From: laboratory equipment, purchasing
To: the design office

We equip and run the laboratories of cement works, mines and steel mills, and lease out the instruments in them. We need 300 a year of a floor-standing, sequential, wavelength-dispersive X-ray fluorescence spectrometer with an automatic sample changer. The units work day and night, are used by many hands, and move to a new site every few years.

Samples are up to 51.5 mm across and 40 mm high, and weigh up to 0.5 kg with their holder. At least 20 must wait inside, brought in batches prepared at another bench. With a queue waiting, the optics should stand idle for no more than a minute per sample. We need 3.5 kW of X-ray power at 50 kV, at least six analyser crystals, and a detector angle from 5° to 130°.

It must roll through a 900 mm door and stand 1,000 mm deep and 1,700 mm high. With its cover open it must stay under ducts at 2,300 mm. Our lifts allow 650 kg.

Each site gives 230 V single phase at 32 A, of which you may draw 5.2 kW; chilled water at 6 l/min through 10 mm hose; and gas through 6 mm tube. Rooms are dusty and between 15 and 30 °C.

No X-rays may be possible with a service cover off, even if one switch fails. The dose rate at 100 mm from the cabinet must stay below 1 µSv/h. Reaching in to the waiting samples must stop the changer but not spoil a running count. A power cut must not drop a sample, and a leak must not flood the room. One hand should open the cover.

You have an instrument maker's usual shop: machining, sheet metal, gear cutting, plastics, welding, finishing and electronics. Outside suppliers cast, forge, extrude, mould, sinter, spin and heat-treat.

---

**Keeping the optics busy**

I start with the minute of idle time. Light elements need a vacuum. An octagonal chamber big enough for the goniometer, 352 mm across inside and 112 mm deep, holds about 12 l. If one sample seat lies in it, all of that is vented and pumped for each sample. I choose a turret with two seats, 100 mm either side of its axis. One sample is measured at the rear while the other waits in front. Each seat lies in its own cell. Two inflatable seals shut the front cell off, so only about 0.6 l is vented. Both seals have one diameter, so the air puts no net load on the carrier.

With the lid over the port open, the X-rays stay on only while the beam stop is in, so counting pauses during the exchange. I add up lid 3 s, lift 4 s, gripper 17 s, filter wheel 3 s and turret 2 s: about 30 s. The front cell is vented and pumped while the rear sample is counted.

**Twenty cups and one port**

A carousel for 24 cups at 63 mm pitch needs a circle of 24 × 63 / π = 481 mm. It fills most of the deck, and a batch can't be carried in as a set without lifting out the whole ring. Three lift-out trays of eight, served by a Cartesian gantry, do both. Travels of 520 and 570 mm reach all 24 seats and the port.

X is a beam across the back wall. The Y arm hangs from it as a cantilever, so nothing stands in front of the trays. Arm and rail (3.2 kg at 0.38 m), Z unit, gripper and cup (2 kg at 0.70 m) and support (1.3 kg at 0.24 m) put about 29 Nm on the X rail. Two long blocks share it.

X and Y each get a 40 W servo, a 10:1 gearbox and a steel-corded belt. They give 70 N at 400 mm/s, which is 28 W. About 8 kg at 3 m/s² needs 24 N plus friction. Z lifts about 15 N and has 35 N, from a 6 mm screw of 2 mm lead, which locks itself only at a friction above about 2 / (5 × π) = 0.13.

The fingers carry the cup's rim on flat ledges that reach 1.6 mm under it. The weight so can't push the jaws open when the power fails. A carried cup clears the standing ones by 16 mm. The open lid stands higher than the fingertips, so the gripper comes to the port along X, 23 mm in front of the lid's seal plate.

The lid needs about 0.8 Nm and has 2 Nm through a worm gearmotor, which also holds it. The lift carries 5 N of cup and 8 N of air pressure on its 10 mm rod, against 60 N. The turret's 3.3 Nm also presses a pin against an end stop with 3.3 / 0.055 = 60 N, which takes up the gearbox's play at each station.

**Two angles about one axis**

Theta and two-theta turn on nested shafts in widely spaced ball bearings, so the crystal's face stays on the axis of both. The two counters weigh 0.98 kg at about 135 mm, or 1.3 Nm. A belt stage of 5:1 on a 0.09 Nm servo gives only 0.45 Nm and needs a brake. A single-start worm with 180 teeth gives about 6 Nm after friction, and locks itself at a lead angle of 3.2°. A spring reel pulls each wheel against one flank with 60 N × 32.5 mm = 1.95 Nm, more than the counters' weight, so backlash stays closed. Encoder rings sit on the wheels themselves, so the worm's errors don't enter the reading.

Eight crystals sit on a drum on the theta arm, three collimators on a second one. Both drums use the same kind of axle, cap, bearings and motor. The collimator drum's spring ball resists with about 0.17 Nm against the motor's 0.3 Nm. The crystal drum backs on to a hardened pawl, which gives a hard stop. The filter wheel has a like motor.

**Shutting the rays in**

At 60 keV, 12.7 mm of steel passes about 6 millionths of the radiation; aluminium of that thickness passes about 40%. So the chamber and dome are cast iron and their covers steel plate. The seal plate over the port has only 9.9 mm of steel at its middle, so the dose must be measured there too. The hatch is the thinnest other cover. Air presses on it with 7.5 kN inside its seal, and its bending stress is about 18 MPa.

Hatch and dome cover press two switches each. The contactors also need both lid switches or both beam-stop switches. Each switch closes only while its guard presses it, and two contactors lie in series. The hood's switch stops the changer alone, so a count runs on.

**Water, warmth and dust**

Tube and generator together give off 3,500 / 0.9 = 3,889 W if the generator is 90% efficient. Carrying that off with 6 l/min warms the water by 3,889 / (0.1 × 4,186) = 9.3 K. The water units stand in a welded tray that holds about 3.2 l round them and has a drain. Leak sensors shut the inlet valve, which also closes without current.

Crystal spacing moves with temperature, so four 50 W mats hold the chamber at 35 °C. With foam jackets I estimate a loss of 8 W/K, or 160 W in a 15 °C room. Three fans blow air into the cabinet through filter mats, and a cover closes the worm drives and encoders off.

**What 300 a year allows**

The frame is welded square tube; the panels are laser-cut and folded. Chamber and dome are sand cast with draft and then milled on their sealing faces. Beam and arm share one extrusion, 1.47 m per unit. Console and handle are moulded, since their bosses and recesses would take many milled pieces. The column, 809 mm tall, is formed from sheet, because a mould of that size isn't worth having at 300. Shafts are turned and gears hobbed. The hood is acrylic bent hot, which keeps the waiting samples in view. Tube, generator, pumps, counters, crystals, servos, guides and bearings are bought.

The gantry's main lead hangs in a loop under the beam, and flat cables roll along the arm. In the chamber the counters' leads roll between plate and arm. The water units stand below the electronics, and the high-voltage cable keeps apart from the detector leads.

**Building and reaching it**

The frame comes first, then water tray, generator and vacuum pump. The goniometer is built on its plate at the bench and goes into the chamber from behind. The chamber drops on to peel shims, which set the neck's height in the deck. Turret, deck, tower, gantry, hood and panels follow. For service, the left door gives access to the hatch, and through it to crystals, collimators and counters. With the bed off, the dome cover lifts out through the deck. Once unscrewed, the hatch hangs on two guide pins, and two more guide the dome cover as it rises.

**Against the brief**

- Door, depth, height: met, at 845, about 890 and 1,495 mm. Cover open: met, about 2,000 mm.
- Mass: met by estimate, about 550 kg. Four 200 kg castors carry it on an even floor. On an uneven one the need is missed: if one hangs free, two can take about 275 kg each, which is too much. All four must be rated for 350 kg, since at the 650 kg that the lifts allow it would be 325 kg each. Still to be worked out are their height, for which the plinth may have to grow, and the strength of the plinth's sheet under that load.
- Queue, crystals, angle: met, with 24, eight, and 2° to 148° for the flow counter. The scintillation counter sits 30° behind it and reaches only 118°.
- X-ray power: not shown yet. Generator and tube must both be ordered for 60 kV, 3.5 kW and, at 50 kV, 3,500 / 50 = 70 mA.
- Sample: size met, by a cup 51.6 mm wide and 41 mm deep inside; 0.5 kg is the gripper's limit. The cup weighs about 0.1 kg, so a solid steel sample may be only about 24 mm high.
- Idle time: about 30 s by estimate, to be tested.
- Supply: 5.2 kW is 22.6 A, within 32 A if the power factor is above 0.71. A generator of 4 kW that is 90% efficient would draw 4,000 / 0.9 = 4,444 W; with 630 W for the pumps and 200 W for the heaters the sum would be 5,274 W, too much. So it's capped at the 3.5 kW asked for. It then draws 3,500 / 0.9 = 3,889 W; with pumps and heaters that makes 4,719 W, which leaves 481 W for the other 24 V loads. The generator's own loss and the 24 V load must be measured before I call 5.2 kW met.
- Water and gas connections: sizes met, with couplings bored 10 and 6 mm. The panel also has inlets for helium and air; the buyer must be asked whether the sites have them.
- Hood and running count: met in the circuit. Single switch failure: met there for hatch and dome cover, but missed for the cabinet's doors and panels, which also come off for service and have no switches, and for the bed, since with it off the beam-stop switches still let the tube run. Each of these six must press two switches that the contactors need. That adds twelve switches and their leads, wired in two chains because the safety controller hasn't six free inputs. Still to be worked out are the switches' seats on frame and deck, and the leads' way through the full cabinet. Dose rate: to be tested.
- Power cut: ledges hold the cup, but that the Z screw locks isn't shown. Its friction must be measured, and a 1 mm lead or a brake fitted if it's too low. Leak: valve and tray provided, to be tested. The tank can hold up to 1.16 × 1.8 × 2 = 4.2 l, more than the tray, so the drain needs a waste pipe, which the buyer must be asked for.
- One-hand opening: hinges balance 38 Nm of about 40, with 10 Nm of friction. That leaves about 20 N at the handle, to be tested.
- Room: 15 °C met by estimate. The chamber is heated but not cooled, so 30 °C is the edge and must be tested. The cabinet's air may then warm by only 5 K, so its heat and the fans' flow must be worked out first. Dust: the slots in the plinth and the rear vent have no filters, and fans that blew outward would draw dusty air in through both. So the fans blow inward through their own mats, and while they run, slots and vent only let air out; to be tested.
- Yearly 300: the processes suit it. Cost isn't worked out.
- Day and night, many hands, moves: not shown. The life of seals, belts, worms and rolling leads, and the goniometer's hold in transport, must be worked out and tested.

I accept some weak spots. The crystals are only 30 mm long in the beam's direction; much longer ones would need a larger drum. At 5° they catch only 30 × sin 2.5° = 1.3 mm of the beam; whether that's enough stays open until the intensity is worked out. Sample height comes from each spinner's ledge, so the two seats are calibrated separately. The worm wheels are close slip fits and must be matched to their shafts.

The model below still has the 200 kg castors, and bare panels and bed. I won't release it before stronger castors and the cover switches are in.

design.py (build123d, millimetres) builds the pieces and their assembly, and ends with product, the parts list, where each made piece names the folder of its shop programs. Part 1 of 9:

FILE: design.py
"""Wavelength-dispersive X-ray fluorescence spectrometer with a Cartesian sample changer."""

import math
from functools import cache

from build123d import *


UP, DOWN, LEFT, RIGHT, FRONT, BACK = (0, 0, 1), (0, 0, -1), (-1, 0, 0), (1, 0, 0), (0, -1, 0), (0, 1, 0)
CUT = Mode.SUBTRACT
CLEAR = {2.5: 2.9, 3: 3.4, 4: 4.5, 5: 5.5, 6: 6.6, 8: 9}  # ISO 273 clearance holes
CAP_HEAD = {2.5: 4.5, 3: 5.5, 4: 7, 5: 8.5, 6: 10, 8: 13}  # ISO 4762 heads
DOWEL, DOWEL_PRESS, DOWEL_SLIP, DOWEL_LENGTH = 5, 4.99, 5.02, 16  # ISO 2338, half its length in each piece
BALL = 5  # of the detent and the guard switches
GUARD_PRESSED, GUARD_STROKE = 1.5, 2  # how far a guard switch's plunger stands out when its guard is shut, and how much further when it is open
GUIDE_PIN, GUIDE_PRESS, GUIDE_CLEAR, GUIDE_PIN_LENGTH = 8, 7.99, 8.5, 50  # ISO 2338; the service covers slide on them
PIN, PIN_PRESS, PIN_SLIP, PIN_LENGTH = 3, 2.99, 3.02, 10  # ISO 2338; they locate fingers and counters
PIN_SLOT = 1  # of two dowels, one lies in a slot with so much room to each side along their line
TIGHT, FLAT = 0.005, 0.5  # on the radius: a k5 or N7 bearing seat, and the flat of a motor's shaft


def grid(xs, ys, zs):
    """All points with one of the given x, y and z; each may be a number or a list."""
    xs, ys, zs = (v if isinstance(v, (list, tuple, range)) else [v] for v in (xs, ys, zs))
    return [(x, y, z) for x in xs for y in ys for z in zs]


def both(size, middle=0):
    return [middle - size, middle + size]


def polar(radius, angle):
    return radius * math.cos(math.radians(angle)), radius * math.sin(math.radians(angle))


def ring(radius, angles, z, centre=(0, 0)):
    return [(centre[0] + x, centre[1] + y, z) for x, y in (polar(radius, a) for a in angles)]


def moved(spots, way, distance):
    return [tuple(Vector(p) + Vector(way) * distance) for p in spots]


def beside(points, gaps, closed=True):
    """The polygon or line whose sides lie to the left of the given ones, by one gap or by one for each side."""
    corners = [Vector(*p[:2]) for p in points]
    sides = list(zip(corners, corners[1:] + corners[:1] * closed))
    gaps = gaps if isinstance(gaps, list) else [gaps] * len(sides)
    lines = [(Vector(a.Y - b.Y, b.X - a.X).normalized(), gap) for (a, b), gap in zip(sides, gaps)]
    out = []
    for k, corner in enumerate(corners):
        (m, g), (n, h) = (lines[k - 1], lines[k]) if closed else (lines[max(k - 1, 0)], lines[min(k, len(lines) - 1)])
        det = m.X * n.Y - m.Y * n.X
        shift = n * h if abs(det) < 1e-9 else Vector(g * n.Y - h * m.Y, h * m.X - g * n.X) / det
        out.append((corner.X + shift.X, corner.Y + shift.Y))
    return out


# Stock
FOIL, THIN, STOUT, HEAVY, PLATE = 0.91, 1.52, 2.28, 3.04, 4.76  # sheet gauges
TUBE, TUBE_WALL, TUBE_CORNER, BAR = 50.8, 4.76, 6, 12.7

# Cabinet; x from the middle, y from the door faces, z from the floor
WIDTH, DEPTH, DECK = 840, 840, 950
PLINTH, PLINTH_GAP, PLINTH_INSET = 103, 12, 1.5
DOOR_TOP, DOOR_DEEP, RIM = 895, 22, 35
DOOR_HEIGHT = DOOR_TOP - PLINTH
POST_X = 370
POST_YS = both(POST_X, DEPTH / 2)
POST_LENGTH, RAIL_LENGTH = DECK - STOUT - PLINTH, 2 * POST_X - TUBE
FRONT_RAIL_TOP = 913
LOCK_Z, LOCK_X, LOCK_REACH = 875, 291, WIDTH / 2 - POST_X - TUBE / 2
PIN_INSET, PIN_SPAN, REAR_PIN_SPAN = 14, 250, 140
BOSS_HEIGHT = 25
BOSS_Z = PLINTH - PLATE - BOSS_HEIGHT
FEET = grid(both(POST_X), POST_YS, BOSS_Z)
CASTORS = grid(both(280), both(300, DEPTH / 2), BOSS_Z)
SPANNER_WINDOW, SPANNER_YS, AIR_OUTLETS = (80, 22, 80), both(POST_X - 15, DEPTH / 2), [(-190, 355, 7), (-170, 66, 3)]
HOOK_Z = LOCK_Z + 12

# Column and console, about the port's x
PORT_X, PORT_Y = 105, 213
COLUMN_HALF, COLUMN_EDGE, COLUMN_BULGE, COLUMN_WALL = 152, 16, 42, 3
COLUMN_BOTTOM, COLUMN_TOP, COLUMN_DRAFT, COLUMN_BACK = 78, 887, 3, 1
RIB_THICK = 10
RIB_ZS = [PLINTH, FRONT_RAIL_TOP - TUBE - RIB_THICK]
RIB_SCREWS = grid(both(90), POST_YS[0], 0)
DOORS = [(-WIDTH / 2, PORT_X - COLUMN_HALF - 2), (PORT_X + COLUMN_HALF + 2, WIDTH / 2)]
DOOR_PIN_INSET = 35
SIDE_WIDTH = DEPTH - 2 * DOOR_DEEP - 2
PANEL_PINS = [
    *grid([x for a, b in DOORS for x in (a + DOOR_PIN_INSET, b - DOOR_PIN_INSET)], PIN_INSET, PLINTH),
    *grid(both(WIDTH / 2 - PIN_INSET), both(PIN_SPAN, DEPTH / 2), PLINTH),
    *grid(both(REAR_PIN_SPAN), DEPTH - PIN_INSET, PLINTH),
]
CONSOLE_BACK, CONSOLE_TOP, CONSOLE_SLOPE, CONSOLE_BOTTOM = 38, 4, 24, COLUMN_TOP + 2 - DECK
CONSOLE_LUG, CONSOLE_WALL = FRONT_RAIL_TOP - DECK, 3
SHUT_OFF, INNER_ROUND = 3, 1.5  # of console and handle: the lean where their moulds' halves meet, and the radius between their walls
CONSOLE_SCREWS = grid(both(120), POST_YS[0], CONSOLE_LUG + CONSOLE_WALL)
SLOPE = Location((0, CONSOLE_BACK, CONSOLE_TOP), (CONSOLE_SLOPE, 0, 0))
FASCIA_THICK = 1
BUTTONS, KEY_SWITCH = grid([-127, -94], -30, 0), (-63, -32, 0)
LIGHT_BAR, LIGHT_BAR_SIZE = (0, -24, 0), (84, 5)
DISPLAYS, DISPLAY_SIZE = grid(both(26), -66, 0), (24, 12)
PCB = 1.6
CONSOLE_BOARD, CONSOLE_BOARD_AT = (96, 58), (0, -46, -10)
CONSOLE_BOARD_HOLES = grid(both(43), [-18, 12], 0)

# Handle and hood; z from the deck
HANDLE_HALF, CHEEK_WIDTH, CHEEK_PROUD, HANDLE_WINDOW = 183, 27, 12, 87
HANDLE_CROWN, VISOR_SLOPE, VISOR_BOW, NOSE, HANDLE_WALL = (-38, 117), 35, 540, 8, 3.5
HANDLE_SCREWS = grid(both(COLUMN_HALF + 14), 0, [30, 68])
HOOD_THICK, HOOD_TOP, HOOD_BACK, HOOD_BEND, HOOD_LIP, LIP_HALF = 6, 540, 440, 44, 60, 362
HOOD_BAR = (38.1, 22.225)
WING_ROOM = 1  # over the hood's lip; a wing is glued by its front and top edges
HOOD_BAR_Z = HOOD_TOP - HOOD_THICK - HOOD_BAR[1]
STAY_X, STAY_LENGTH, STAY_Z = WIDTH / 2 - HOOD_THICK, 130, HOOD_BAR_Z + HOOD_BAR[1] / 2
STAY_SCREW_YS, WING_SCREW_YS = both(12, HOOD_BACK - HOOD_BAR[0] / 2), [HOOD_BACK - 120, HOOD_BACK - 46]
HOOD_ARM_X, PIVOT_Y, PIVOT_Z, HOOD_OPEN = 388, 590, 490, 70
KNOBS = grid(both(HOOD_ARM_X), [HOOD_BACK - 29, HOOD_BACK - 9], HOOD_TOP)
HINGE_X, HINGE_HOLES, HINGE_FOOT = 410, [-19, 127], 6
HINGE_BOLTS = both(10)

# Deck and tower; z from the deck
BED = (-312, 360, 62, 636)
STRIP = (362, 402, 62, 563)
DECK_SCREWS = grid(both(POST_X), [119, 328, 441], THIN)
BED_SCREWS = [*grid([-290, -30, 231, 312], 618, HEAVY), *grid([302, 338], 74, HEAVY), (233, 510, HEAVY)]
TOWER_Y, TOWER_X, TOWER_OUT, TOWER_TOP = 565, 378, WIDTH / 2 - THIN, 453
TOWER_BACK, CHEEK_HEIGHT = DEPTH - THIN, TOWER_TOP - STOUT
CHEEK_SCREW_X = 404
CHEEK_FEET = grid(both(CHEEK_SCREW_X), [610, 780], STOUT)
WALL_SCREWS = grid(both(CHEEK_SCREW_X), DEPTH, [60, 225, 390])
SHELF_Y, SHELF_TOP = 700, 90
SHELF_SCREWS, SHELF_BACK_SCREWS = grid(both(332), SHELF_Y - 12, STOUT), grid(both(250), DEPTH, SHELF_TOP - 14)
CANOPY_Y, CANOPY_DROP, CANOPY_CORNER, CANOPY_HALF = 325, 41, 28, 402
STRUT_X, STRUT_FOOT, STRUT_Z, STRUT_LEAN, STRUT_BEND = CANOPY_HALF + BAR / 2, (38, 16), 441, 30, 40
STRUT_KNEE = STRUT_FOOT[0] + (STRUT_Z - STRUT_FOOT[1]) * math.tan(math.radians(STRUT_LEAN))
STRUT_SCREW_YS, SILL_Y, SILL_SCREW_YS, WINDOW_THICK = [360, 530], 30, [64, 545], 5
WINDOW_TAPE = 0.5  # elastic, so that the acrylic can move on the steel
LAMP_Y, LAMP_HALF, LAMP_TOP = 562, 368, 530
LAMP_COVER_SCREWS = grid(both(290), LAMP_Y - 14, TOWER_TOP + 3)
ROOF_SCREWS = grid(both(389), [660, 810], TOWER_TOP + THIN)
HINGE_SCREWS = grid(both(HINGE_X), [PIVOT_Y + y for y in HINGE_HOLES], TOWER_TOP + HINGE_FOOT)
WARNING_LAMP, DECK_LAMP = (0, 592, TOWER_TOP), (-20, 520, CHEEK_HEIGHT)
HOOD_SWITCH, SWITCH_LEAD = Location((PORT_X + 60, 47, 0), (0, 0, 90)), (PORT_X + 90, 49, 0)  # behind the handle
WARNING_LAMP_SCREWS, DECK_LAMP_SCREWS, SENSOR_SCREWS = grid(both(325), 0, 3), grid(both(88), 0, 3), grid(0, both(7), 6)
RISER, RISER_D = (320, 745), 28  # the harness climbs here
CHEEK_PORTS = [(TOWER_X, RISER[1], 45), (TOWER_X, 793, 345)]
LAMP_PORTS, LAMP_PORT_D = [(TOWER_X + 20, RISER[1] - 10, TOWER_TOP), (DECK_LAMP[0], 620, TOWER_TOP)], 14

# Trays and cups
SEAT_PITCH, ROW_PITCH, SEAT_HEIGHT, SEAT_FLOOR = 63, 61, 12, 6
TRAY_X, TRAY_Y, TRAY_HALF, TRAY_PITCH = -162.5, 131, 146, 2 * ROW_PITCH
SEATS = grid([SEAT_PITCH * (k - 1.5) for k in range(4)], both(ROW_PITCH / 2), STOUT)
TRAYS = grid(TRAY_X, [TRAY_Y + k * TRAY_PITCH for k in range(3)], HEAVY)
TRAY_HOLES = [(-134, -46, 0), (134, 46, 0)]
PIN_DS = [7, 5]  # two sizes, so a tray goes on one way round only
TRAY_PINS, SMALL_TRAY_PINS = ([(TRAY_X + x, TRAY_Y + k * TRAY_PITCH + y, HEAVY) for k in range(4)] for x, y, _ in TRAY_HOLES)
TRAY_PINS += [(212, 310, HEAVY), (245, 436, HEAVY)]
CUP_D, CUP_RIM, CUP_NECK, CUP_BORE, CUP_HEIGHT, CUP_APERTURE = 55, 57, 53.6, 51.6, 42, 37
SPARE_CUPS = grid([-57, 42], [738, 800], SHELF_TOP)
CARTON = (92, 70, 62)
CARTONS = grid([131 + 95 * k for k in range(3)], 795, SHELF_TOP)

# Gantry. The axis profile: u across, v toward its closed side, its length along z
PROFILE_U, PROFILE_V, CHANNEL_U, CHANNEL_TOP, RAIL_U = 30, 19, 12, 12.5, 21
PORTS = grid(both(RAIL_U), both(11), 0)
GUIDE_HIGH, RAIL_PITCH, RAIL_END, RAIL_HOLE = 16, 40, 31, 3.5  # MGN15
X_GUIDE, X_GUIDE_HOLES = 58.8, grid(both(12.5), both(12.5), 0)  # MGN15H
Y_GUIDE, Y_GUIDE_HOLES = 42.1, grid(both(12.5), both(10), 0)  # MGN15C
IDLER_SEAT, IDLER_THROW = 25, 1  # turning the eccentric axle tensions the belt
PULLEY_D, PULLEY_GRUB, BELT_WIDE, BELT_THICK, BELT_LEAD = 18.3, 9, 9, 1.2, 60  # HTD 3M, 20 teeth
MOTOR_HOLES, MOTOR_FLANGE = grid(both(13), both(15), 0), 4
BEAM_Y, BEAM_Z, BEAM_LENGTH = TOWER_BACK - PROFILE_V, 1368, 2 * TOWER_X
X_IDLER, X_DRIVE, X_RAIL, X_RAIL_LENGTH, X_TRAVEL = 24, BEAM_LENGTH - 33, 55, 678, 520
ARM_X, ARM_Z, ARM_BACK, ARM_LENGTH = -341, 1307, 780, 712
Y_IDLER, Y_DRIVE, Y_RAIL, Y_RAIL_LENGTH, Y_TRAVEL = ARM_LENGTH - 20, 25, 83, 628, 570
X_BLOCKS, X_CLAMP, X_PLATE, X_SINK = [54, 140], 97, 10, 1.5  # from the arm's middle
X_PLATE_Y = BEAM_Y - PROFILE_V - GUIDE_HIGH - X_PLATE
SUPPORT, SUPPORT_FRONT = 50, 353
SUPPORT_LENGTH = X_PLATE_Y - SUPPORT_FRONT
SUPPORT_PORTS = grid(both(19), [6, 44], 0)
SUPPORT_SCREW_YS = [380, 500, 620, 715]
COVER_SCREWS = grid(PROFILE_U + THIN, both(12), 61)
SERVO_COVER_X, SERVO_COVER_Y, SERVO_COVER_ZS, SERVO_COVER_FOOT = 324, 798, (350, 376), 42  # z from the deck
SERVO_COVER_SCREWS = grid([SERVO_COVER_X - 35, SERVO_COVER_X - 17], DEPTH, sum(SERVO_COVER_ZS) / 2)
X_SENSOR, Y_SENSOR = (PROFILE_U, -15, 106), (-17, -PROFILE_V, 76)
X_END_SENSOR, Y_END_SENSOR = (-17, -PROFILE_V, 656), (-17, -PROFILE_V, 650)
POST_HALF, BUFFER_D, BUFFER_HIGH, BUFFER_GAP, BUFFER_AT = 12, 12, 10, 1.5, (-3, -17.6)  # the belt post meets a buffer just past each end of its travel
END_STOP_HALF, END_STOP_FOOT = 6, 5
END_STOP_SCREWS = grid(-RAIL_U, -PROFILE_V - END_STOP_FOOT, both(7))
CLAMP_SCREWS, CLAMP_HIGH = grid(both(6.5), 0, 0), GUIDE_HIGH + PROFILE_V - PULLEY_D / 2 - BELT_THICK
X_CABLE_D, X_CLIPS, COVER_CLIP = 9, grid(PROFILE_U, 11, [TOWER_X + x for x in (125, 195, 265)]), (152, -45, 0)  # the first lies past mid travel, where the loop bends least at both ends
FLAT_CABLE, TROUGH_ENDS, TROUGH_FLOOR, TROUGH_OUT = (16, 3), (90, 420), -11, 56
TROUGH_SCREWS, TROUGH_TIE = grid(PROFILE_U + THIN, 11, [110, 255, 400]), (40, TROUGH_FLOOR, 408)
ARM_CLIP = (PROFILE_U, 11, 460)  # holds the flat cables on the arm's side, out of the way of their rolling run

# Z unit and gripper; from the gripper's axis at the underside of the Y carriage
GRIP_X, GRIP_Y, Y_PLATE, Y_CLAMP, Z_TRAVEL = -257, 668, 8.5, 34, 100
GRIP_Z = ARM_Z - PROFILE_V - GUIDE_HIGH - Y_PLATE
X_POST, Y_POST = TOWER_X + ARM_X + X_CLAMP, ARM_BACK - GRIP_Y - Y_CLAMP  # along their profiles
Z_WALL, Z_FACE, Z_RIGHT, Z_HALF, Z_BOTTOM, Z_TOP, Z_SHELF = -25.5, -18, 33, 28, -39, 62, 7
Z_BLOCK, Z_GUIDE_HIGH, Z_GUIDE_HOLES = -24, 10, grid(both(7.5), both(5), 0)  # MGN9C
Z_RAIL, Z_RAIL_LENGTH, Z_RAIL_HOLES = -41, 136, [-15, 25, 65, 85]
SLIDE_X, SLIDE_THICK, SLIDE_HALF, SLIDE_FOOT, NUT_ARM = Z_FACE + Z_GUIDE_HIGH, 7, 12, -47, 46
LEAD_X, LEAD, STEPPER_HOLES = 16, 2, grid(both(11.5), both(11.5), 0)  # NEMA 11
Z_FRAME_SCREWS, Z_COVER_SCREWS = grid(Z_FACE, both(20), Y_PLATE / 2), grid(Z_WALL + 4, Z_HALF, [-8, 42])
NUT_SCREWS, FOOT_SCREWS = grid(LEAD_X, both(8), NUT_ARM + 3), grid(5, both(7), SLIDE_FOOT - 5)
BODY_HALF, BODY_DEEP, BODY_TOP, BODY_BOTTOM, SOLE = 33, 28, -100, -126, 6
BODY_SCREWS = grid(both(28), both(23), BODY_BOTTOM - SOLE)
GRIP_MODULE, GRIP_TEETH, RACK_HIGH, RACK_BACK, RACK_ENDS = 0.8, 18, 8, 17, (-12, 28)
RACK_PITCH, PINION_PLAY = GRIP_MODULE * GRIP_TEETH / 2, 0.015
JAW_X, JAW_HALF, JAW_TOP, JAW_THICK, JAW_BOSS_Y = (8, 30), 19, BODY_BOTTOM - SOLE - 1, 12, 12.5
JAW_SCREWS = grid([15, 23], JAW_BOSS_Y, JAW_TOP - JAW_THICK)
FINGER_SCREWS, FINGER_PINS = (grid([11, 27], 0, z) for z in (-3.5, -9))
FINGER_LENGTH, CLAW_TIP, CLAW_HEEL, CLAW_HIGH, THROAT_X, PROBE_LENGTH = 76, 16.3, 19, 3, 22, 92
EARS, GRIP_LEAD, PROBE_LEAD = grid(0, both(12), 2), (15, 20), (0, 21.5)
Y_CLIP, Z_INLET, Z_LOOP, Z_SENSOR_LEAD = (Z_WALL + 4, -20, Z_TOP), (Z_WALL, GRIP_LEAD[1], -31), 12, (19, -21)  # the gripper's lead rolls in a loop behind the cover
Z_SENSOR, Z_FLAG, Z_STOP = (-4.5, -21, Z_TOP - Z_SHELF), (-4.5, -7, 45), (SLIDE_X + SLIDE_THICK, 7.5, Z_BLOCK + 16 + Z_TRAVEL)

# Loading port; from its centre on the deck
NECK_D, NECK_BORE, NECK_TOP, NECK_FLANGE, NECK_BOLTS = 93, 58.5, 6, 8, 52
LID_Y, LID_Z, LID_HALF, LID_LENGTH, LID_FLAT, LID_THICK = 71, 20, 54, 144, 4, 12
BARREL_D, JOURNAL, SEAL_D, SEAL_RING = 28, 5.96, 87, 78.5
LID_SCREWS, SEAL_SCREWS = grid(both(30), 0, LID_FLAT + LID_THICK), grid(both(34), -LID_Y, LID_FLAT + LID_THICK)
SEAL_BACK, SHOULDER, SHOULDER_SINK = LID_FLAT - 2, 10, 4  # the seal plate floats on a foam pad
BLOCK_IN, BLOCK_OUT, BLOCK_FRONT, BLOCK_BACK, BLOCK_TOP, BUSH_X = LID_HALF + 0.5, 88, 18, 100, 37, 76
BLOCK_SCREW_X, BLOCK_SCREW_YS = 83, [46, 93]
SPIGOT_IN, SPIGOT_OUT, SPIGOT_DEEP = 25.5, 28, 6  # the seal plate reaches into the neck, round the plunger
VANE_BOSS, VANE_FLAT, VANE_X, VANE_HALF, VANE_LENGTH, VANE_LEVER = 24, 8, -66, 9, 42, 39
VANE_SCREWS = grid(both(4.5, VANE_X), VANE_FLAT + HEAVY, 0)
LID_SWITCH_NOSE, LID_SWITCH_THREAD, SWITCH_BRACKET_Y = 22, 18, 91
LID_SWITCHES = grid(both(6, VANE_X), LID_Y + VANE_FLAT + HEAVY + GUARD_PRESSED + LID_SWITCH_NOSE, LID_Z - VANE_LEVER)
LID_PLUNGERS = moved(LID_SWITCHES, FRONT, LID_SWITCH_NOSE + GUARD_PRESSED + GUARD_STROKE)
SEAL_FLOAT, SERVICE_OPENING, SCALLOP_R = 0.5, 392, 60
LID_BELT_X, LID_MOTOR_X, LID_MOTOR_Z = 61.5, 74, -28
LID_MOTOR_HOLES = grid(LID_MOTOR_X, [LID_Y - 15, LID_Y + 18], both(9, LID_MOTOR_Z))

# Turret; from its axis on the floor of its housing
TURRET_R, TURRET_Z, BASE_R, BASE_THICK = 100, 828, 188, 19.05
DOME_IN, DOME_ROOM, DOME_SEAL, DOME_BOLTS, DOME_SINK = 156, 57, 165, 178, 7
DOME_TOP = DOME_ROOM + BASE_THICK
DOME_COVER_SCREWS = ring(DOME_BOLTS, range(15, 360, 60), DOME_TOP)
DOME_LONG = [60, 120, 150]
DOME_SHORT = [a for a in range(0, 360, 30) if a not in DOME_LONG]
NECK_SCREWS, NECK_SEAL = ring(NECK_BOLTS, range(45, 360, 90), DOME_TOP + NECK_FLANGE, (0, -TURRET_R)), 72
DOME_PORTS = [(0, 0, DOME_TOP), (-130, 55, DOME_TOP)]  # leads, helium
DOME_SWITCHES, DOME_GUIDES, DOME_GUIDE_DEEP = ring(DOME_BOLTS, [225, 345], -BASE_THICK), ring(DOME_BOLTS, [45, 165], DOME_ROOM), 16
HANDLE_FEET, DOME_HANDLE_HIGH, HATCH_HANDLE_HIGH = grid(both(56), 0, 10), 36, 55  # bridge handles of 112
DOME_HANDLES = [Pos(x, -30, DOME_TOP) * Rot(0, 0, 90) for x in both(125)]
SWITCH_BRACKET_FOOT = TURRET_Z + DOME_TOP - DECK  # the dome cover's top, from the deck
SWITCH_BRACKET_SCREWS = grid(both(7, VANE_X), SWITCH_BRACKET_Y - 11, SWITCH_BRACKET_FOOT + HEAVY)
BASE_DOWELS = grid([-110, 78], TURRET_R, -BASE_THICK)
CELL_R, CELL_BORE, CELL_WALL, CELL_GAP, CELL_PORT = 86.5, 113, 7, 1, (78, 44)  # each seat lies in a cell of the carrier, which is the air lock
AIR_SEAL_D, AIR_SEAL_WIDE, AIR_SEAL_DEEP, AIR_SEAL_STEM = CELL_BORE + CELL_WALL, 6.5, 5, 150
BYPASSES = {18: (34, 56), 12.5: (46, 72)}  # four holes through the web of each cell: their diameter, x and y
LOCK_VALVE, LOCK_VALVE_SCREWS = (-46, -92, -BASE_THICK), grid(0, both(27), 4)
STOP_R, STOP_D, STOP_SLOT, STOP_DEEP = 55, DOWEL, 5.6, 6
CARRIER_Z, CARRIER_THICK, CARRIER_SCREWS = 10, 12, ring(15, range(45, 360, 90), 0)
SLEEVE_TEETH, PINION_TEETH, SAMPLE_LIFT, SPINNER_SEAT = 76, 30, 3, 85.03
SPINNER_MOTOR = TURRET_R - (SLEEVE_TEETH + PINION_TEETH) / 2
HOUSING_LENGTH, HOUSING_SINK, HOUSING_SCREWS = 80, 40, ring(22, [90, 210, 330], 0)
TURRET_BEARING, TURRET_PIN = -BASE_THICK - 52, -BASE_THICK - 67  # the lower bearing's face, and the cross pin
PLUNGER_TOP, LIFT_TRAVEL = DECK + NECK_TOP - 1 - TURRET_Z, 128
CORD, GROOVE_WIDE, GROOVE_DEEP = 3, 4.2, 2.3

# Optics; x to the right, y up and z to the front, from the sample's face
CHAMBER_TOP, APOTHEM, CHAMBER_WALL, CHAMBER_FRONT, CHAMBER_BACK, DRAFT, STOCK = -SAMPLE_LIFT - BASE_THICK, 200, 24, 50, -62, 1, 3
AXIS = CHAMBER_TOP - APOTHEM
TUBE_ANGLE, TUBE_FACE, NOSE_X, NOSE_D, NOSE_LENGTH, FILTER_PITCH, NOSE_SEAL = 60, 85, 100, 30, 52.5, 24, -10
FACET = APOTHEM * math.tan(math.radians(22.5))
CHAMBER = [
    (NOSE_X, CHAMBER_TOP),
    *[(AXIS + x, AXIS + y) for x, y in ((-FACET, APOTHEM), (-APOTHEM, FACET), (-APOTHEM, -FACET), (-FACET, -APOTHEM), (FACET, -APOTHEM), (APOTHEM, -FACET))],
    *[(x, (x * polar(1, TUBE_ANGLE)[0] - TUBE_FACE) / polar(1, TUBE_ANGLE)[1]) for x in (AXIS + APOTHEM, NOSE_X)],
]
MACHINED_SIDES, TUBE_STEP = [0, 4, 7], -62
LUG_ANGLES, LUG_REACH, LUG_HALF = [135, 225, 315], 26, 10  # for lifting and clamping


def inside_chamber(gap):
    """The chamber's outline, drawn in by gap; the nose closes to a point."""
    tip = (TUBE_FACE + CHAMBER_TOP * polar(1, TUBE_ANGLE)[1]) / polar(1, TUBE_ANGLE)[0]
    return beside([(tip, CHAMBER_TOP), *CHAMBER[1:-1]], gap)


SEAL_PATH = [(*p, 8) for p in inside_chamber(17)]
LID_BOLTS = [*beside(CHAMBER, 8)[1:-1], *[(x, CHAMBER_TOP - 8) for x in (-200, -110, 60)], (AXIS + APOTHEM - 8, -205)]
WINDOW, WINDOW_SEAL = (-60, 46, 37.5), 6.5
PLATE_DOWELS = [(-155, CHAMBER_TOP - 8, CHAMBER_BACK), (AXIS, AXIS - APOTHEM + 8, CHAMBER_BACK)]
PLATE_SLOT, PLATE_SLOT_DEEP = Plane(PLATE_DOWELS[0], Vector(PLATE_DOWELS[0]) - Vector(PLATE_DOWELS[1]), UP).location, DOWEL_LENGTH / 2 + 1
FILTER_Z, FILTER_D, BEAM_STOP_D, FILTER_THICK, FILTER_HUB, FILTER_HOLE = -56, 16, 20, 3, 8, 13
FILTERS = ring(FILTER_PITCH, range(0, 360, 60), FILTER_Z - FILTER_THICK)  # beam stop, open, and four filters
FILTER_SCREWS = ring(11, [30, 150, 270], FILTER_Z - FILTER_THICK - FOIL)
GUARD_SPOTS, FILTER_CAM, CAM_PIN = ring(32, both(20, 180), 0), GUARD_STROKE + 0.5, PIN_PRESS + 0.04  # the wheel's two cams press both guard switches only when the beam stop is in
HATCH_D, HATCH_OPENING, HATCH_SEAL, HATCH_THICK, HATCH_SCREWS = 340, 292, 308, 12.7, ring(162, range(0, 360, 60), 0)
HATCH_EAR, HATCH_SWITCHES = (-54, -10, 150, 220), grid([-42, -22], 210, CHAMBER_FRONT)  # from the goniometer's axis
HATCH_GUIDES, HATCH_GUIDE_DEEP = ring(162, [30, 150], 0), 12
HATCH_HANDLES = [Pos(x, 0, HATCH_THICK) * Rot(0, 0, 90) for x in both(90)]
TUBE_SCREWS = [*grid(52, both(20), 0), *grid(-50, both(28), 0)]
COVER_THICK, BACK_THICK, FOOT_THICK = 19.05, 19.05, 12.7
BACK_FACE = CHAMBER_BACK - BACK_THICK
CHAMBER_FOOT_SCREWS = grid(both(55), both(25), 0)
BEARER_YS, BEARER_XS = [305, 515], [-230, 30]
SHIM, WASHER = 2, 3  # peeled to bring the neck to its height over the deck
BEARER_TOP = TURRET_Z + SAMPLE_LIFT + AXIS - APOTHEM - FOOT_THICK - SHIM
BEARER_SCREWS = grid(BEARER_XS, BEARER_YS, BEARER_TOP + SHIM + FOOT_THICK + WASHER)

# Goniometer; from its axis in the plane of the beam
THETA, TWO_THETA, BEAM_ANGLE = 30, 60, 45
THETA_TURN, TWO_THETA_TURN = BEAM_ANGLE + 270 - THETA, BEAM_ANGLE + 180 - TWO_THETA
HUB_D, HUB_FLANGE, HUB_END, HUB_SCREWS = 76, -98, -120, ring(47, range(45, 360, 90), 0)
SLEEVE_FACE, SHAFT_FACE, ARM_THICK = -52, -34, 7.94
SLEEVE_SCREWS, SHAFT_SCREWS = ring(27, range(45, 360, 90), 0), ring(16, range(45, 360, 90), 0)
WHEEL_TEETH, WHEEL_WIDE, WHEEL_HUB, WORM_D, WHEEL_ZS = 180, 10, 11, 18, [-131, -175]
WHEEL_HUB_D, RING_BORE, KEY, KEY_LENGTH, KEY_SUNK = 64, 140, 5, 14, 3  # DIN 6885 key
NUT_ZS = [z - WHEEL_WIDE / 2 - WHEEL_HUB for z in WHEEL_ZS]
KEY_ZS, CORD_ZS = [z - 2 for z in WHEEL_ZS], [z + 5 for z in NUT_ZS]
SLEEVE_END, SHAFT_END = NUT_ZS[0] - 9, NUT_ZS[1] - 6
WORM_Y, LEAD_ANGLE = -(WHEEL_TEETH + WORM_D) / 2, math.degrees(math.atan(1 / WORM_D))
EAR_IN, EAR_OUT, WORM_GRUB, WORM_SEAT = 44, 54, 35, 21.99
WORM_BRACKET_SCREWS, WORM_BRACKET_DOWELS = (grid(both(x), WORM_Y - 19, BACK_FACE - 12) for x in (28, 14))
WORM_BRACKET_LOW, REEL_D, REEL_SCREWS = WORM_Y - 27, 44, grid((-EAR_IN - EAR_OUT) / 2, -2, both(14))
RETAINER_SCREWS = grid(-EAR_OUT - HEAVY, WORM_Y - 16, WHEEL_ZS)
HEAD_Y, HEAD_BRACKET_SCREWS = 98, grid(both(12), 114, BACK_FACE - STOUT)
SHIELD_HALF, SHIELD_SCREWS = 24, grid(both(30), WORM_Y, BACK_FACE - 15)
DRIVE_COVER = [(-101, -181, 40), (89, -181, 20), (150, -120, 20), (150, 20, 20), (42, 128, 20), (-42, 128, 20), (-101, 69, 20)]  # its inside, on the plate
DRIVE_END, DRIVE_DRAFT = CORD_ZS[1] - 19, 3
DRIVE_COVER_SCREWS = [*grid(both((EAR_IN + EAR_OUT) / 2), WORM_Y + 7, DRIVE_END - STOUT), (0, HEAD_Y - 12, DRIVE_END - STOUT)]
DRIVE_PORT = (112, -30, DRIVE_END - STOUT)
COUNTER_ANGLES, COUNTER_FOOT, WEIGHT_ANGLE = [0, 30], SLEEVE_FACE + ARM_THICK, 195
COUNTER_PINS, COUNTER_SCREWS = grid([115, 145], 0, COUNTER_FOOT), grid(125, both(24), COUNTER_FOOT + 4)
LOOP_OUT, LOOP_IN, LOOP_BEND, LOOP_Z = 160, 100.5, 282, (CHAMBER_BACK + SLEEVE_FACE) / 2  # the arm's leads roll in a loop between plate and arm
BUNDLE_D, BUNDLE_CLIP = 7, Rot(0, 0, 45) * Pos(110, 0, COUNTER_FOOT) * Rot(0, 0, 180)
WEIGHT_SCREWS = ring(70, both(20, WEIGHT_ANGLE), SLEEVE_FACE + 2 * ARM_THICK)
CRYSTAL_R, CRYSTAL_THICK, CRYSTAL_ENDS = 43, 3, (10, 46)
HOLDER_THICK, HOLDER_RIDGE, HOLDER_HALF = 4.5, 0.5, 14
CRYSTAL_FLAT, HOLDER_SCREWS = CRYSTAL_R - CRYSTAL_THICK - HOLDER_THICK - HOLDER_RIDGE, grid(CRYSTAL_R - CRYSTAL_THICK, 0, [50, 62])
DRUM_ENDS, DRUM_BEARINGS, DRUM_MOTOR, DRUM_GRUB, AXLE_GRUB_Z = (9, 67), [17, 50], 65, 74, 12
DRUM_NUT, DRUM_SLEEVE, DRUM_CAP_THICK = DRUM_BEARINGS[1] + 8, DRUM_BEARINGS[1] - DRUM_BEARINGS[0] - 7, 4
DRUM_CAP_SCREWS = ring(24, [0, 120, 240], DRUM_ENDS[1] + DRUM_CAP_THICK)
AXLE_SCREWS, DRUM_SEAT = ring(15, [0, 120, 240], 6), 31.99
INDEX_Z, INDEX_BORE, INDEX_HOLE, COLLIMATOR_TRACK = DRUM_ENDS[0] - STOUT, 38, 3.5, 43
INDEX_SCREWS = ring(26, [0, 120, 240], INDEX_Z)
COLLIMATOR_DETENT = Pos(*polar(COLLIMATOR_TRACK, 270), INDEX_Z - 1)
RATCHET_ROOT, RATCHET_TIP, PAWL_Z = 36, 41, 6
PAWL_PIVOT, PAWL_TAIL, SPRING_POST = (-42, 36, 0), (-40, 47, PAWL_Z + STOUT / 2), (-70, 47, 0)  # from the crystal drum's axis
PAWL_SPRING_D, PAWL_SPRING_WIRE, PAWL_SPRING_FREE, PAWL_SPRING_FITTED = 4.5, 0.5, 21.5, PAWL_TAIL[0] - SPRING_POST[0]
COLLIMATOR_AT, COLLIMATOR_PITCH, COLLIMATOR_FLAT, BRACKET_THICK = 167, 30, 20, 10
COLLIMATOR_SCREWS = grid(COLLIMATOR_FLAT + 3, both(17), [24, 40])
BRACKET_SCREW_XS, BRACKET_DOWEL_XS, MASK_SCREWS = [-4, 36], [6, 45], grid(0, both(19), 0)
VALVE, VALVE_SCREWS = (-156, 40, BACK_FACE), grid(both(32), 0, 6)
HEATER, NOSE_HEATER, HUB_HEATERS, THERMOMETER = (140, 40, 2), (172, 162), grid(both(78), 0, BACK_FACE), (0, 70, BACK_FACE)
JACKET, JACKET_STRIP, JACKET_SIDES = 19.05, (120, 38), [0, 135, 180, 225, 315]
FEEDTHROUGH, GAS_FEEDTHROUGH = (-135, -80, BACK_FACE), (-95, 125, BACK_FACE)

# Services
GENERATOR, PUMP, DRIP_TRAY = (-90, 580, PLINTH), (-120, 200, PLINTH), (255, 465, PLINTH)
GENERATOR_SCREWS, PUMP_SCREWS = grid(both(230), both(120), 3), grid(both(130), both(72), 3)
HV_SOCKET, WATER_TAILS = (215, -125, 195), grid(215, [24, 110], 82)
DRIP_TRAY_SIZE, DRIP_TRAY_FOOT, DRAIN, DRAIN_THREAD, DRAIN_BORE = (170, 670, 45), 29, (-25, 295, 0), 25, 19
DRIP_TRAY_SCREWS = grid(both(60), both(DRIP_TRAY_SIZE[1] / 2 + 20), THIN)
LEAK_SENSORS = [(190, 470, PLINTH + THIN), (145, 425, PLINTH)]  # in the tray, and at the generator's foot
WATER_UNITS = {"tank": -235, "pump": -75, "exchanger": 65, "resin": 185}
WATER_SCREWS = grid(both(68), 0, 3)
PUMP_STAND, PUMP_STAND_SCREWS = 50, grid(0, both(56), HEAVY)
WATER_NUTS = [(x, at + y, THIN + z) for kind, at in WATER_UNITS.items() for x, y, z in (PUMP_STAND_SCREWS if kind == "pump" else WATER_SCREWS)]
BOARD_PLATE_Y, BOARD_PLATE_Z, BOARD_PLATE = POST_YS[1] - TUBE / 2, 646, (600, 596)
BACK_RAIL_ZS = [BEARER_TOP - TUBE / 2, DECK - STOUT - TUBE / 2]
BOARD_PLATE_SCREWS = grid([-270, 0, 270], [z - BOARD_PLATE_Z for z in BACK_RAIL_ZS], -STOUT)
DRIVE_BOARD, DRIVE_BOARD_HOLES, STANDOFF = (130, 90), grid(both(60), both(40), 0), 8
DRIVE_BOARDS = grid([-219, -73, 73, 219], 180, STANDOFF - STOUT)
UNITS = {  # x, y, width, height, depth on the board plate
    "controller": (-150, 40, 170, 110, 40),
    "analyser": (140, 40, 170, 110, 50),
    "supply": (170, -130, 200, 115, 50),
    "breaker": (-230, -130, 36, 85, 66),
    "contactor": (-170, -130, 45, 85, 66),
    "second contactor": (-120, -130, 45, 85, 66),
    "filter": (15, -130, 60, 100, 60),
    "relay": (-60, -130, 45, 100, 66),
    "branch": (57.5, -130, 18, 85, 66),
}
MAINS_D, MAINS_GLANDS = 13, grid([-245, -170, -100], -226, -STOUT)  # three cores of 6 mm2; feed, generator, pumps
SLOTS, SLOT, SIGNAL_PORT = [*[(x, 115) for x, _, _ in DRIVE_BOARDS], (140, -42)], (104, 22), (-262, -42, 0)
FANS, VENT, FAN_HOLES, FAN_FILTER = grid([200, 60, -80], 150, 0), (0, 700, 0), grid(both(52.5), both(52.5), 0), 4
SERVICE_PANEL, SERVICE_SIZE = (DRIP_TRAY[0], DRIP_TRAY[1] + DRIP_TRAY_SIZE[1] / 2 + THIN, PLINTH + THIN), (160, 130)  # it stands on the tray's rear foot
SERVICE_SCREWS, GAS_UNIT = [(x, DRIP_TRAY[1] + y - SERVICE_PANEL[1], HEAVY) for x, y, _ in DRIP_TRAY_SCREWS if y > 0], (40, 345, PLINTH)
EARTH_STUDS = [(150, 785, PLINTH), (100, 770, PLINTH), *grid(both(320), 80, PLINTH)]  # the first is for the mains lead alone
PLATE_STUD, DECK_TAB, TAB_Z, TAB_X, TAB_Y = (-285, -206, -STOUT), (280, 700, DECK - STOUT), 170, 300, 120
INLETS = {"mains": (50, 110, 20), "network": (50, 65, 20), "water in": (5, 110, 20), "water out": (-40, 110, 20), "gas": (-40, 65, 12), "helium": (5, 65, 12), "exhaust": (-17.5, 87.5, 12), "air": (-62, 87.5, 12)}  # x, z, thread
WATER_THREAD, VALVE_SOCKET = 18, 10  # the water couplings reach through their lock nuts into the valves

# Datums of the sub-assemblies
ON_DECK = Pos(0, 0, DECK)
AT_STAYS = [ON_DECK * Pos(side * STAY_X, 0, STAY_Z) * Rot(0, 90 - 90 * side, 0) for side in (-1, 1)]
AT_CONSOLE = Pos(PORT_X, 0, DECK)
AT_FASCIA = AT_CONSOLE * SLOPE
AT_PORT = Pos(PORT_X, PORT_Y, DECK)
AT_LID = AT_PORT * Pos(0, LID_Y, LID_Z) * Rot(-90, 0, 0)
AT_BEAM = Plane((-TOWER_X, BEAM_Y, BEAM_Z), DOWN, RIGHT).location
AT_ARM = Plane((ARM_X, ARM_BACK, ARM_Z), RIGHT, FRONT).location
AT_SUPPORT = Plane((ARM_X, X_PLATE_Y, ARM_Z + PROFILE_V), RIGHT, FRONT).location
AT_ARM_CLIP = AT_ARM * Plane(ARM_CLIP, DOWN, RIGHT).location
AT_GRIP = Pos(GRIP_X, GRIP_Y, GRIP_Z)
AT_TURRET = Pos(PORT_X, PORT_Y + TURRET_R, TURRET_Z)
AT_SAMPLE = Plane((PORT_X, PORT_Y + 2 * TURRET_R, TURRET_Z + SAMPLE_LIFT), RIGHT, FRONT).location
TUBE_SEAT = Plane((*polar(TUBE_FACE, -TUBE_ANGLE), 0), (*polar(1, 90 - TUBE_ANGLE), 0), (*polar(1, -TUBE_ANGLE), 0)).location
AT_TUBE = AT_SAMPLE * TUBE_SEAT
AT_FILTERS = AT_TUBE * Pos(-FILTER_PITCH, 0)
AT_AXIS = AT_SAMPLE * Pos(AXIS, AXIS)
AT_HATCH = AT_AXIS * Pos(0, 0, CHAMBER_FRONT + COVER_THICK)
AT_THETA = AT_AXIS * Rot(0, 0, THETA_TURN)
AT_TWO_THETA = AT_AXIS * Rot(0, 0, TWO_THETA_TURN)
AT_COUNTERS = [AT_TWO_THETA * Rot(0, 0, a) for a in COUNTER_ANGLES]
AT_CRYSTALS = AT_THETA * Pos(CRYSTAL_R, 0, SHAFT_FACE + ARM_THICK)
BRACKET_SEAT = Plane((*polar(COLLIMATOR_AT, BEAM_ANGLE), 0), (*polar(1, BEAM_ANGLE - 90), 0), (*polar(-1, BEAM_ANGLE), 0)).location
AT_BRACKET = AT_AXIS * BRACKET_SEAT
AT_COLLIMATORS = AT_BRACKET * Pos(COLLIMATOR_PITCH, 0, 0)
AT_BOARDS = Plane((0, BOARD_PLATE_Y, BOARD_PLATE_Z), LEFT, BACK).location
AT_REAR = Plane((0, DEPTH, PLINTH), LEFT, BACK).location


# Features


def facing(spot, way, across=None):
    """The place at spot whose z points along way."""
    return Plane(spot, x_dir=across, z_dir=way).location


def spot(datum, *point):
    return tuple((datum * Pos(*point)).position)


def outline(points, on=Plane.XY):
    """A face from its corners; a third number rounds that corner."""
    corners, edges, stops = [Vector(*p[:2]) for p in points], [], []
    for k, point in enumerate(points):
        here, radius = corners[k], point[2] if len(point) > 2 else 0
        a, b = (corners[k - 1] - here).normalized(), (corners[(k + 1) % len(points)] - here).normalized()
        half = math.radians(a.get_angle(b)) / 2
        run = radius / math.tan(half) if radius else 0
        stops.append((here + a * run, here + (a + b).normalized() * (radius / math.sin(half) - radius) if radius else None, here + b * run))
    for (start, middle, end), (following, _, _) in zip(stops, stops[1:] + stops[:1]):
        if middle is not None:
            edges.append(Edge.make_three_point_arc(start, middle, end))
        if (following - end).length > 1e-6:
            edges.append(Edge.make_line(end, following))
    return on.location * Face(Wire(edges))


def oblong(x0, x1, y0, y1, radius=0):
    return [(x0, y0, radius), (x1, y0, radius), (x1, y1, radius), (x0, y1, radius)]


def folded(points, thick):
    """The corners of a folded strip whose metal lies left of the line; the inside radius is a corner's third number, or the thickness."""
    near, far = [points[0][:2]], beside(points, thick, closed=False)
    for k in range(1, len(points) - 1):
        (ax, ay, *_), (x, y, *given), (bx, by, *_) = points[k - 1 : k + 2]
        radius, left = given[0] if given else thick, (x - ax) * (by - y) > (y - ay) * (bx - x)
        near.append((x, y, radius + thick * left))
        far[k] = (*far[k], radius + thick * (not left))
    return near + [points[-1][:2]] + far[::-1]


def prism(points, axis, start, end, mode=Mode.ADD):
    """Extrudes an outline along "x" (its corners are y, z), "y" (x, z) or "z" (x, y)."""
    on, way = {"x": (Plane.YZ.offset(start), RIGHT), "y": (Plane.XZ.offset(-start), BACK), "z": (Plane.XY.offset(start), UP)}[axis]
    extrude(outline(points, on), end - start, dir=way, mode=mode)


def block(x0, x1, y0, y1, z0, z1, radius=0, mode=Mode.ADD):
    prism(oblong(x0, x1, y0, y1, radius), "z", z0, z1, mode)


def turned(points, mode=Mode.ADD):
    """Revolves corners (radius, z) about z; a third number chamfers that corner."""
    corners = []
    for k, (radius, z, *size) in enumerate(points):
        here, neighbours = Vector(radius, z), (points[k - 1], points[(k + 1) % len(points)])
        corners += [tuple(here + (Vector(*p[:2]) - here).normalized() * size[0])[:2] for p in neighbours] if size else [(radius, z)]
    revolve(outline(corners, Plane.XZ), Axis.Z, mode=mode)


def pegs(spots, way, d, length, mode=Mode.ADD):
    """Cylinders that stand on the spots."""
    with Locations(*[facing(p, way) for p in spots]):
        Cylinder(d / 2, length, align=(Align.CENTER, Align.CENTER, Align.MIN), mode=mode)


def drill(spots, way, d, depth, mouth=0):
    """Holes into the face that looks along way; mouth is the diameter of a 90 degree lead-in or countersink."""
    pegs(moved(spots, way, -depth), way, d, depth, CUT)
    if mouth:
        with Locations(*[facing(p, way) for p in spots]):
            Cone(d / 2, mouth / 2, (mouth - d) / 2, align=(Align.CENTER, Align.CENTER, Align.MAX), mode=CUT)


def countersunk(spots, way, thread, depth):
    drill(spots, way, CLEAR[thread], depth, round(2.24 * thread + 0.1, 1))  # ISO 10642


def counterbored(spots, way, thread, depth, sink):
    drill(spots, way, CLEAR[thread], depth)
    drill(spots, way, CAP_HEAD[thread] + 1, sink)


def pin_slot(place, wide):
    """The outline of a dowel's slot, along the x of a place."""
    return place * outline(oblong(*both(wide / 2 + PIN_SLOT), *both(wide / 2), wide / 2))


def groove(path, z, way, on=Plane.XY):
    """An O-ring's groove along a rounded outline, in the face at z that looks along way (1 or -1)."""
    inner, outer = ([(*p, q[2] - gap * turn) for p, q, turn in zip(beside(path, gap), path, turns(path))] for gap in both(GROOVE_WIDE / 2)[::-1])
    face = outline(outer, on.offset(z)) - outline(inner, on.offset(z))
    extrude(face, GROOVE_DEEP, dir=on.z_dir * -way, mode=CUT)


def turns(path):
    """1 at each corner where a closed path turns left, -1 where it turns right."""
    return [math.copysign(1, (b[0] - a[0]) * (c[1] - b[1]) - (b[1] - a[1]) * (c[0] - b[0])) for a, b, c in zip(path[-1:] + path, path, path[1:] + path[:1])]

def ring_groove(centre, d, way):
    """The same round a circle."""
    face = Face(Wire.make_circle((d + GROOVE_WIDE) / 2), [Wire.make_circle((d - GROOVE_WIDE) / 2)])
    extrude(Pos(centre) * face, GROOVE_DEEP, dir=(0, 0, -way), mode=CUT)


def nose_groove(root, wide):
    """The same in a nose that reaches through the chamber's wall."""
    low, high = both(wide / 2, NOSE_SEAL)
    turned([(root / 2, low), (root, low), (root, high), (root / 2, high)], CUT)


def pan(x0, x1, y0, y1, top, deep, thick):
    """A sheet with four flanges folded down; those along x close the corners."""
    bend, low = 2 * thick, top - deep
    prism(folded([(x1, low), (x1, top), (x0, top), (x0, low)], thick), "y", y0 + bend, y1 - bend)
    prism(folded([(y1, low), (y1, top), (y0, top), (y0, low)], thick), "x", x0 + bend, x1 - bend)
    for y in (y0, y1 - thick):
        block(x0, x1, y, y + thick, low, top - bend - thick / 2)


def toothed(module, teeth, backlash=0.1):
    """The outline of an involute wheel of 20 degrees, with a gap on +x."""
    pitch = module * teeth / 2
    base, root, tip = pitch * math.cos(math.radians(20)), pitch - 1.25 * module, pitch + module

    def half(radius):
        angle = math.acos(min(base / radius, 1))
        return math.degrees((math.pi * module - 2 * backlash) / (4 * pitch) + math.tan(math.radians(20)) - math.radians(20) - math.tan(angle) + angle)

    edges, step, radii = [], 360 / teeth, (root, pitch, tip)
    for k in range(teeth):
        middle = (k + 0.5) * step
        rise, fall = ([polar(r, middle + side * half(r)) for r in radii] for side in (-1, 1))
        edges += [Edge.make_three_point_arc(*rise), Edge.make_line(rise[2], fall[2]), Edge.make_three_point_arc(*fall[::-1])]
        edges.append(Edge.make_line(fall[0], polar(root, middle + step - half(root))))
    return Wire(edges)


def socket(top, across, depth):
    """A hexagon socket in the face at top."""
    prism([polar(across / math.sqrt(3), a) for a in range(0, 360, 60)], "z", top - depth, top, CUT)


# Standard parts


@cache
def make_cap_screw(d, length):
    with BuildPart() as screw:
        turned([(0, -length), (d / 2, -length, d / 10), (d / 2, 0), (CAP_HEAD[d] / 2, 0), (CAP_HEAD[d] / 2, d, d / 10), (0, d)])
        socket(d, {2.5: 2, 3: 2.5, 4: 3, 5: 4, 6: 5, 8: 6}[d], 0.55 * d)
    return screw.part


@cache
def make_button_screw(d, length):
    head = {3: 5.7, 4: 7.6, 5: 9.5, 6: 10.5}[d] / 2
    with BuildPart() as screw:
        turned([(0, -length), (d / 2, -length, d / 10), (d / 2, 0), (head, 0), (head, 0.08 * d), (0.9 * head, 0.22 * d), (0.42 * d, 0.55 * d), (0, 0.55 * d)])
        socket(0.55 * d, {3: 2, 4: 2.5, 5: 3, 6: 4}[d], 0.35 * d)
    return screw.part


@cache
def make_sunk_screw(d, length):
    with BuildPart() as screw:
        turned([(0, -length), (d / 2, -length, d / 10), (d / 2, -0.62 * d), (1.12 * d, 0), (0, 0)])
        socket(0, {3: 2, 4: 2.5, 5: 3, 6: 4, 8: 5}[d], 0.44 * d)
    return screw.part
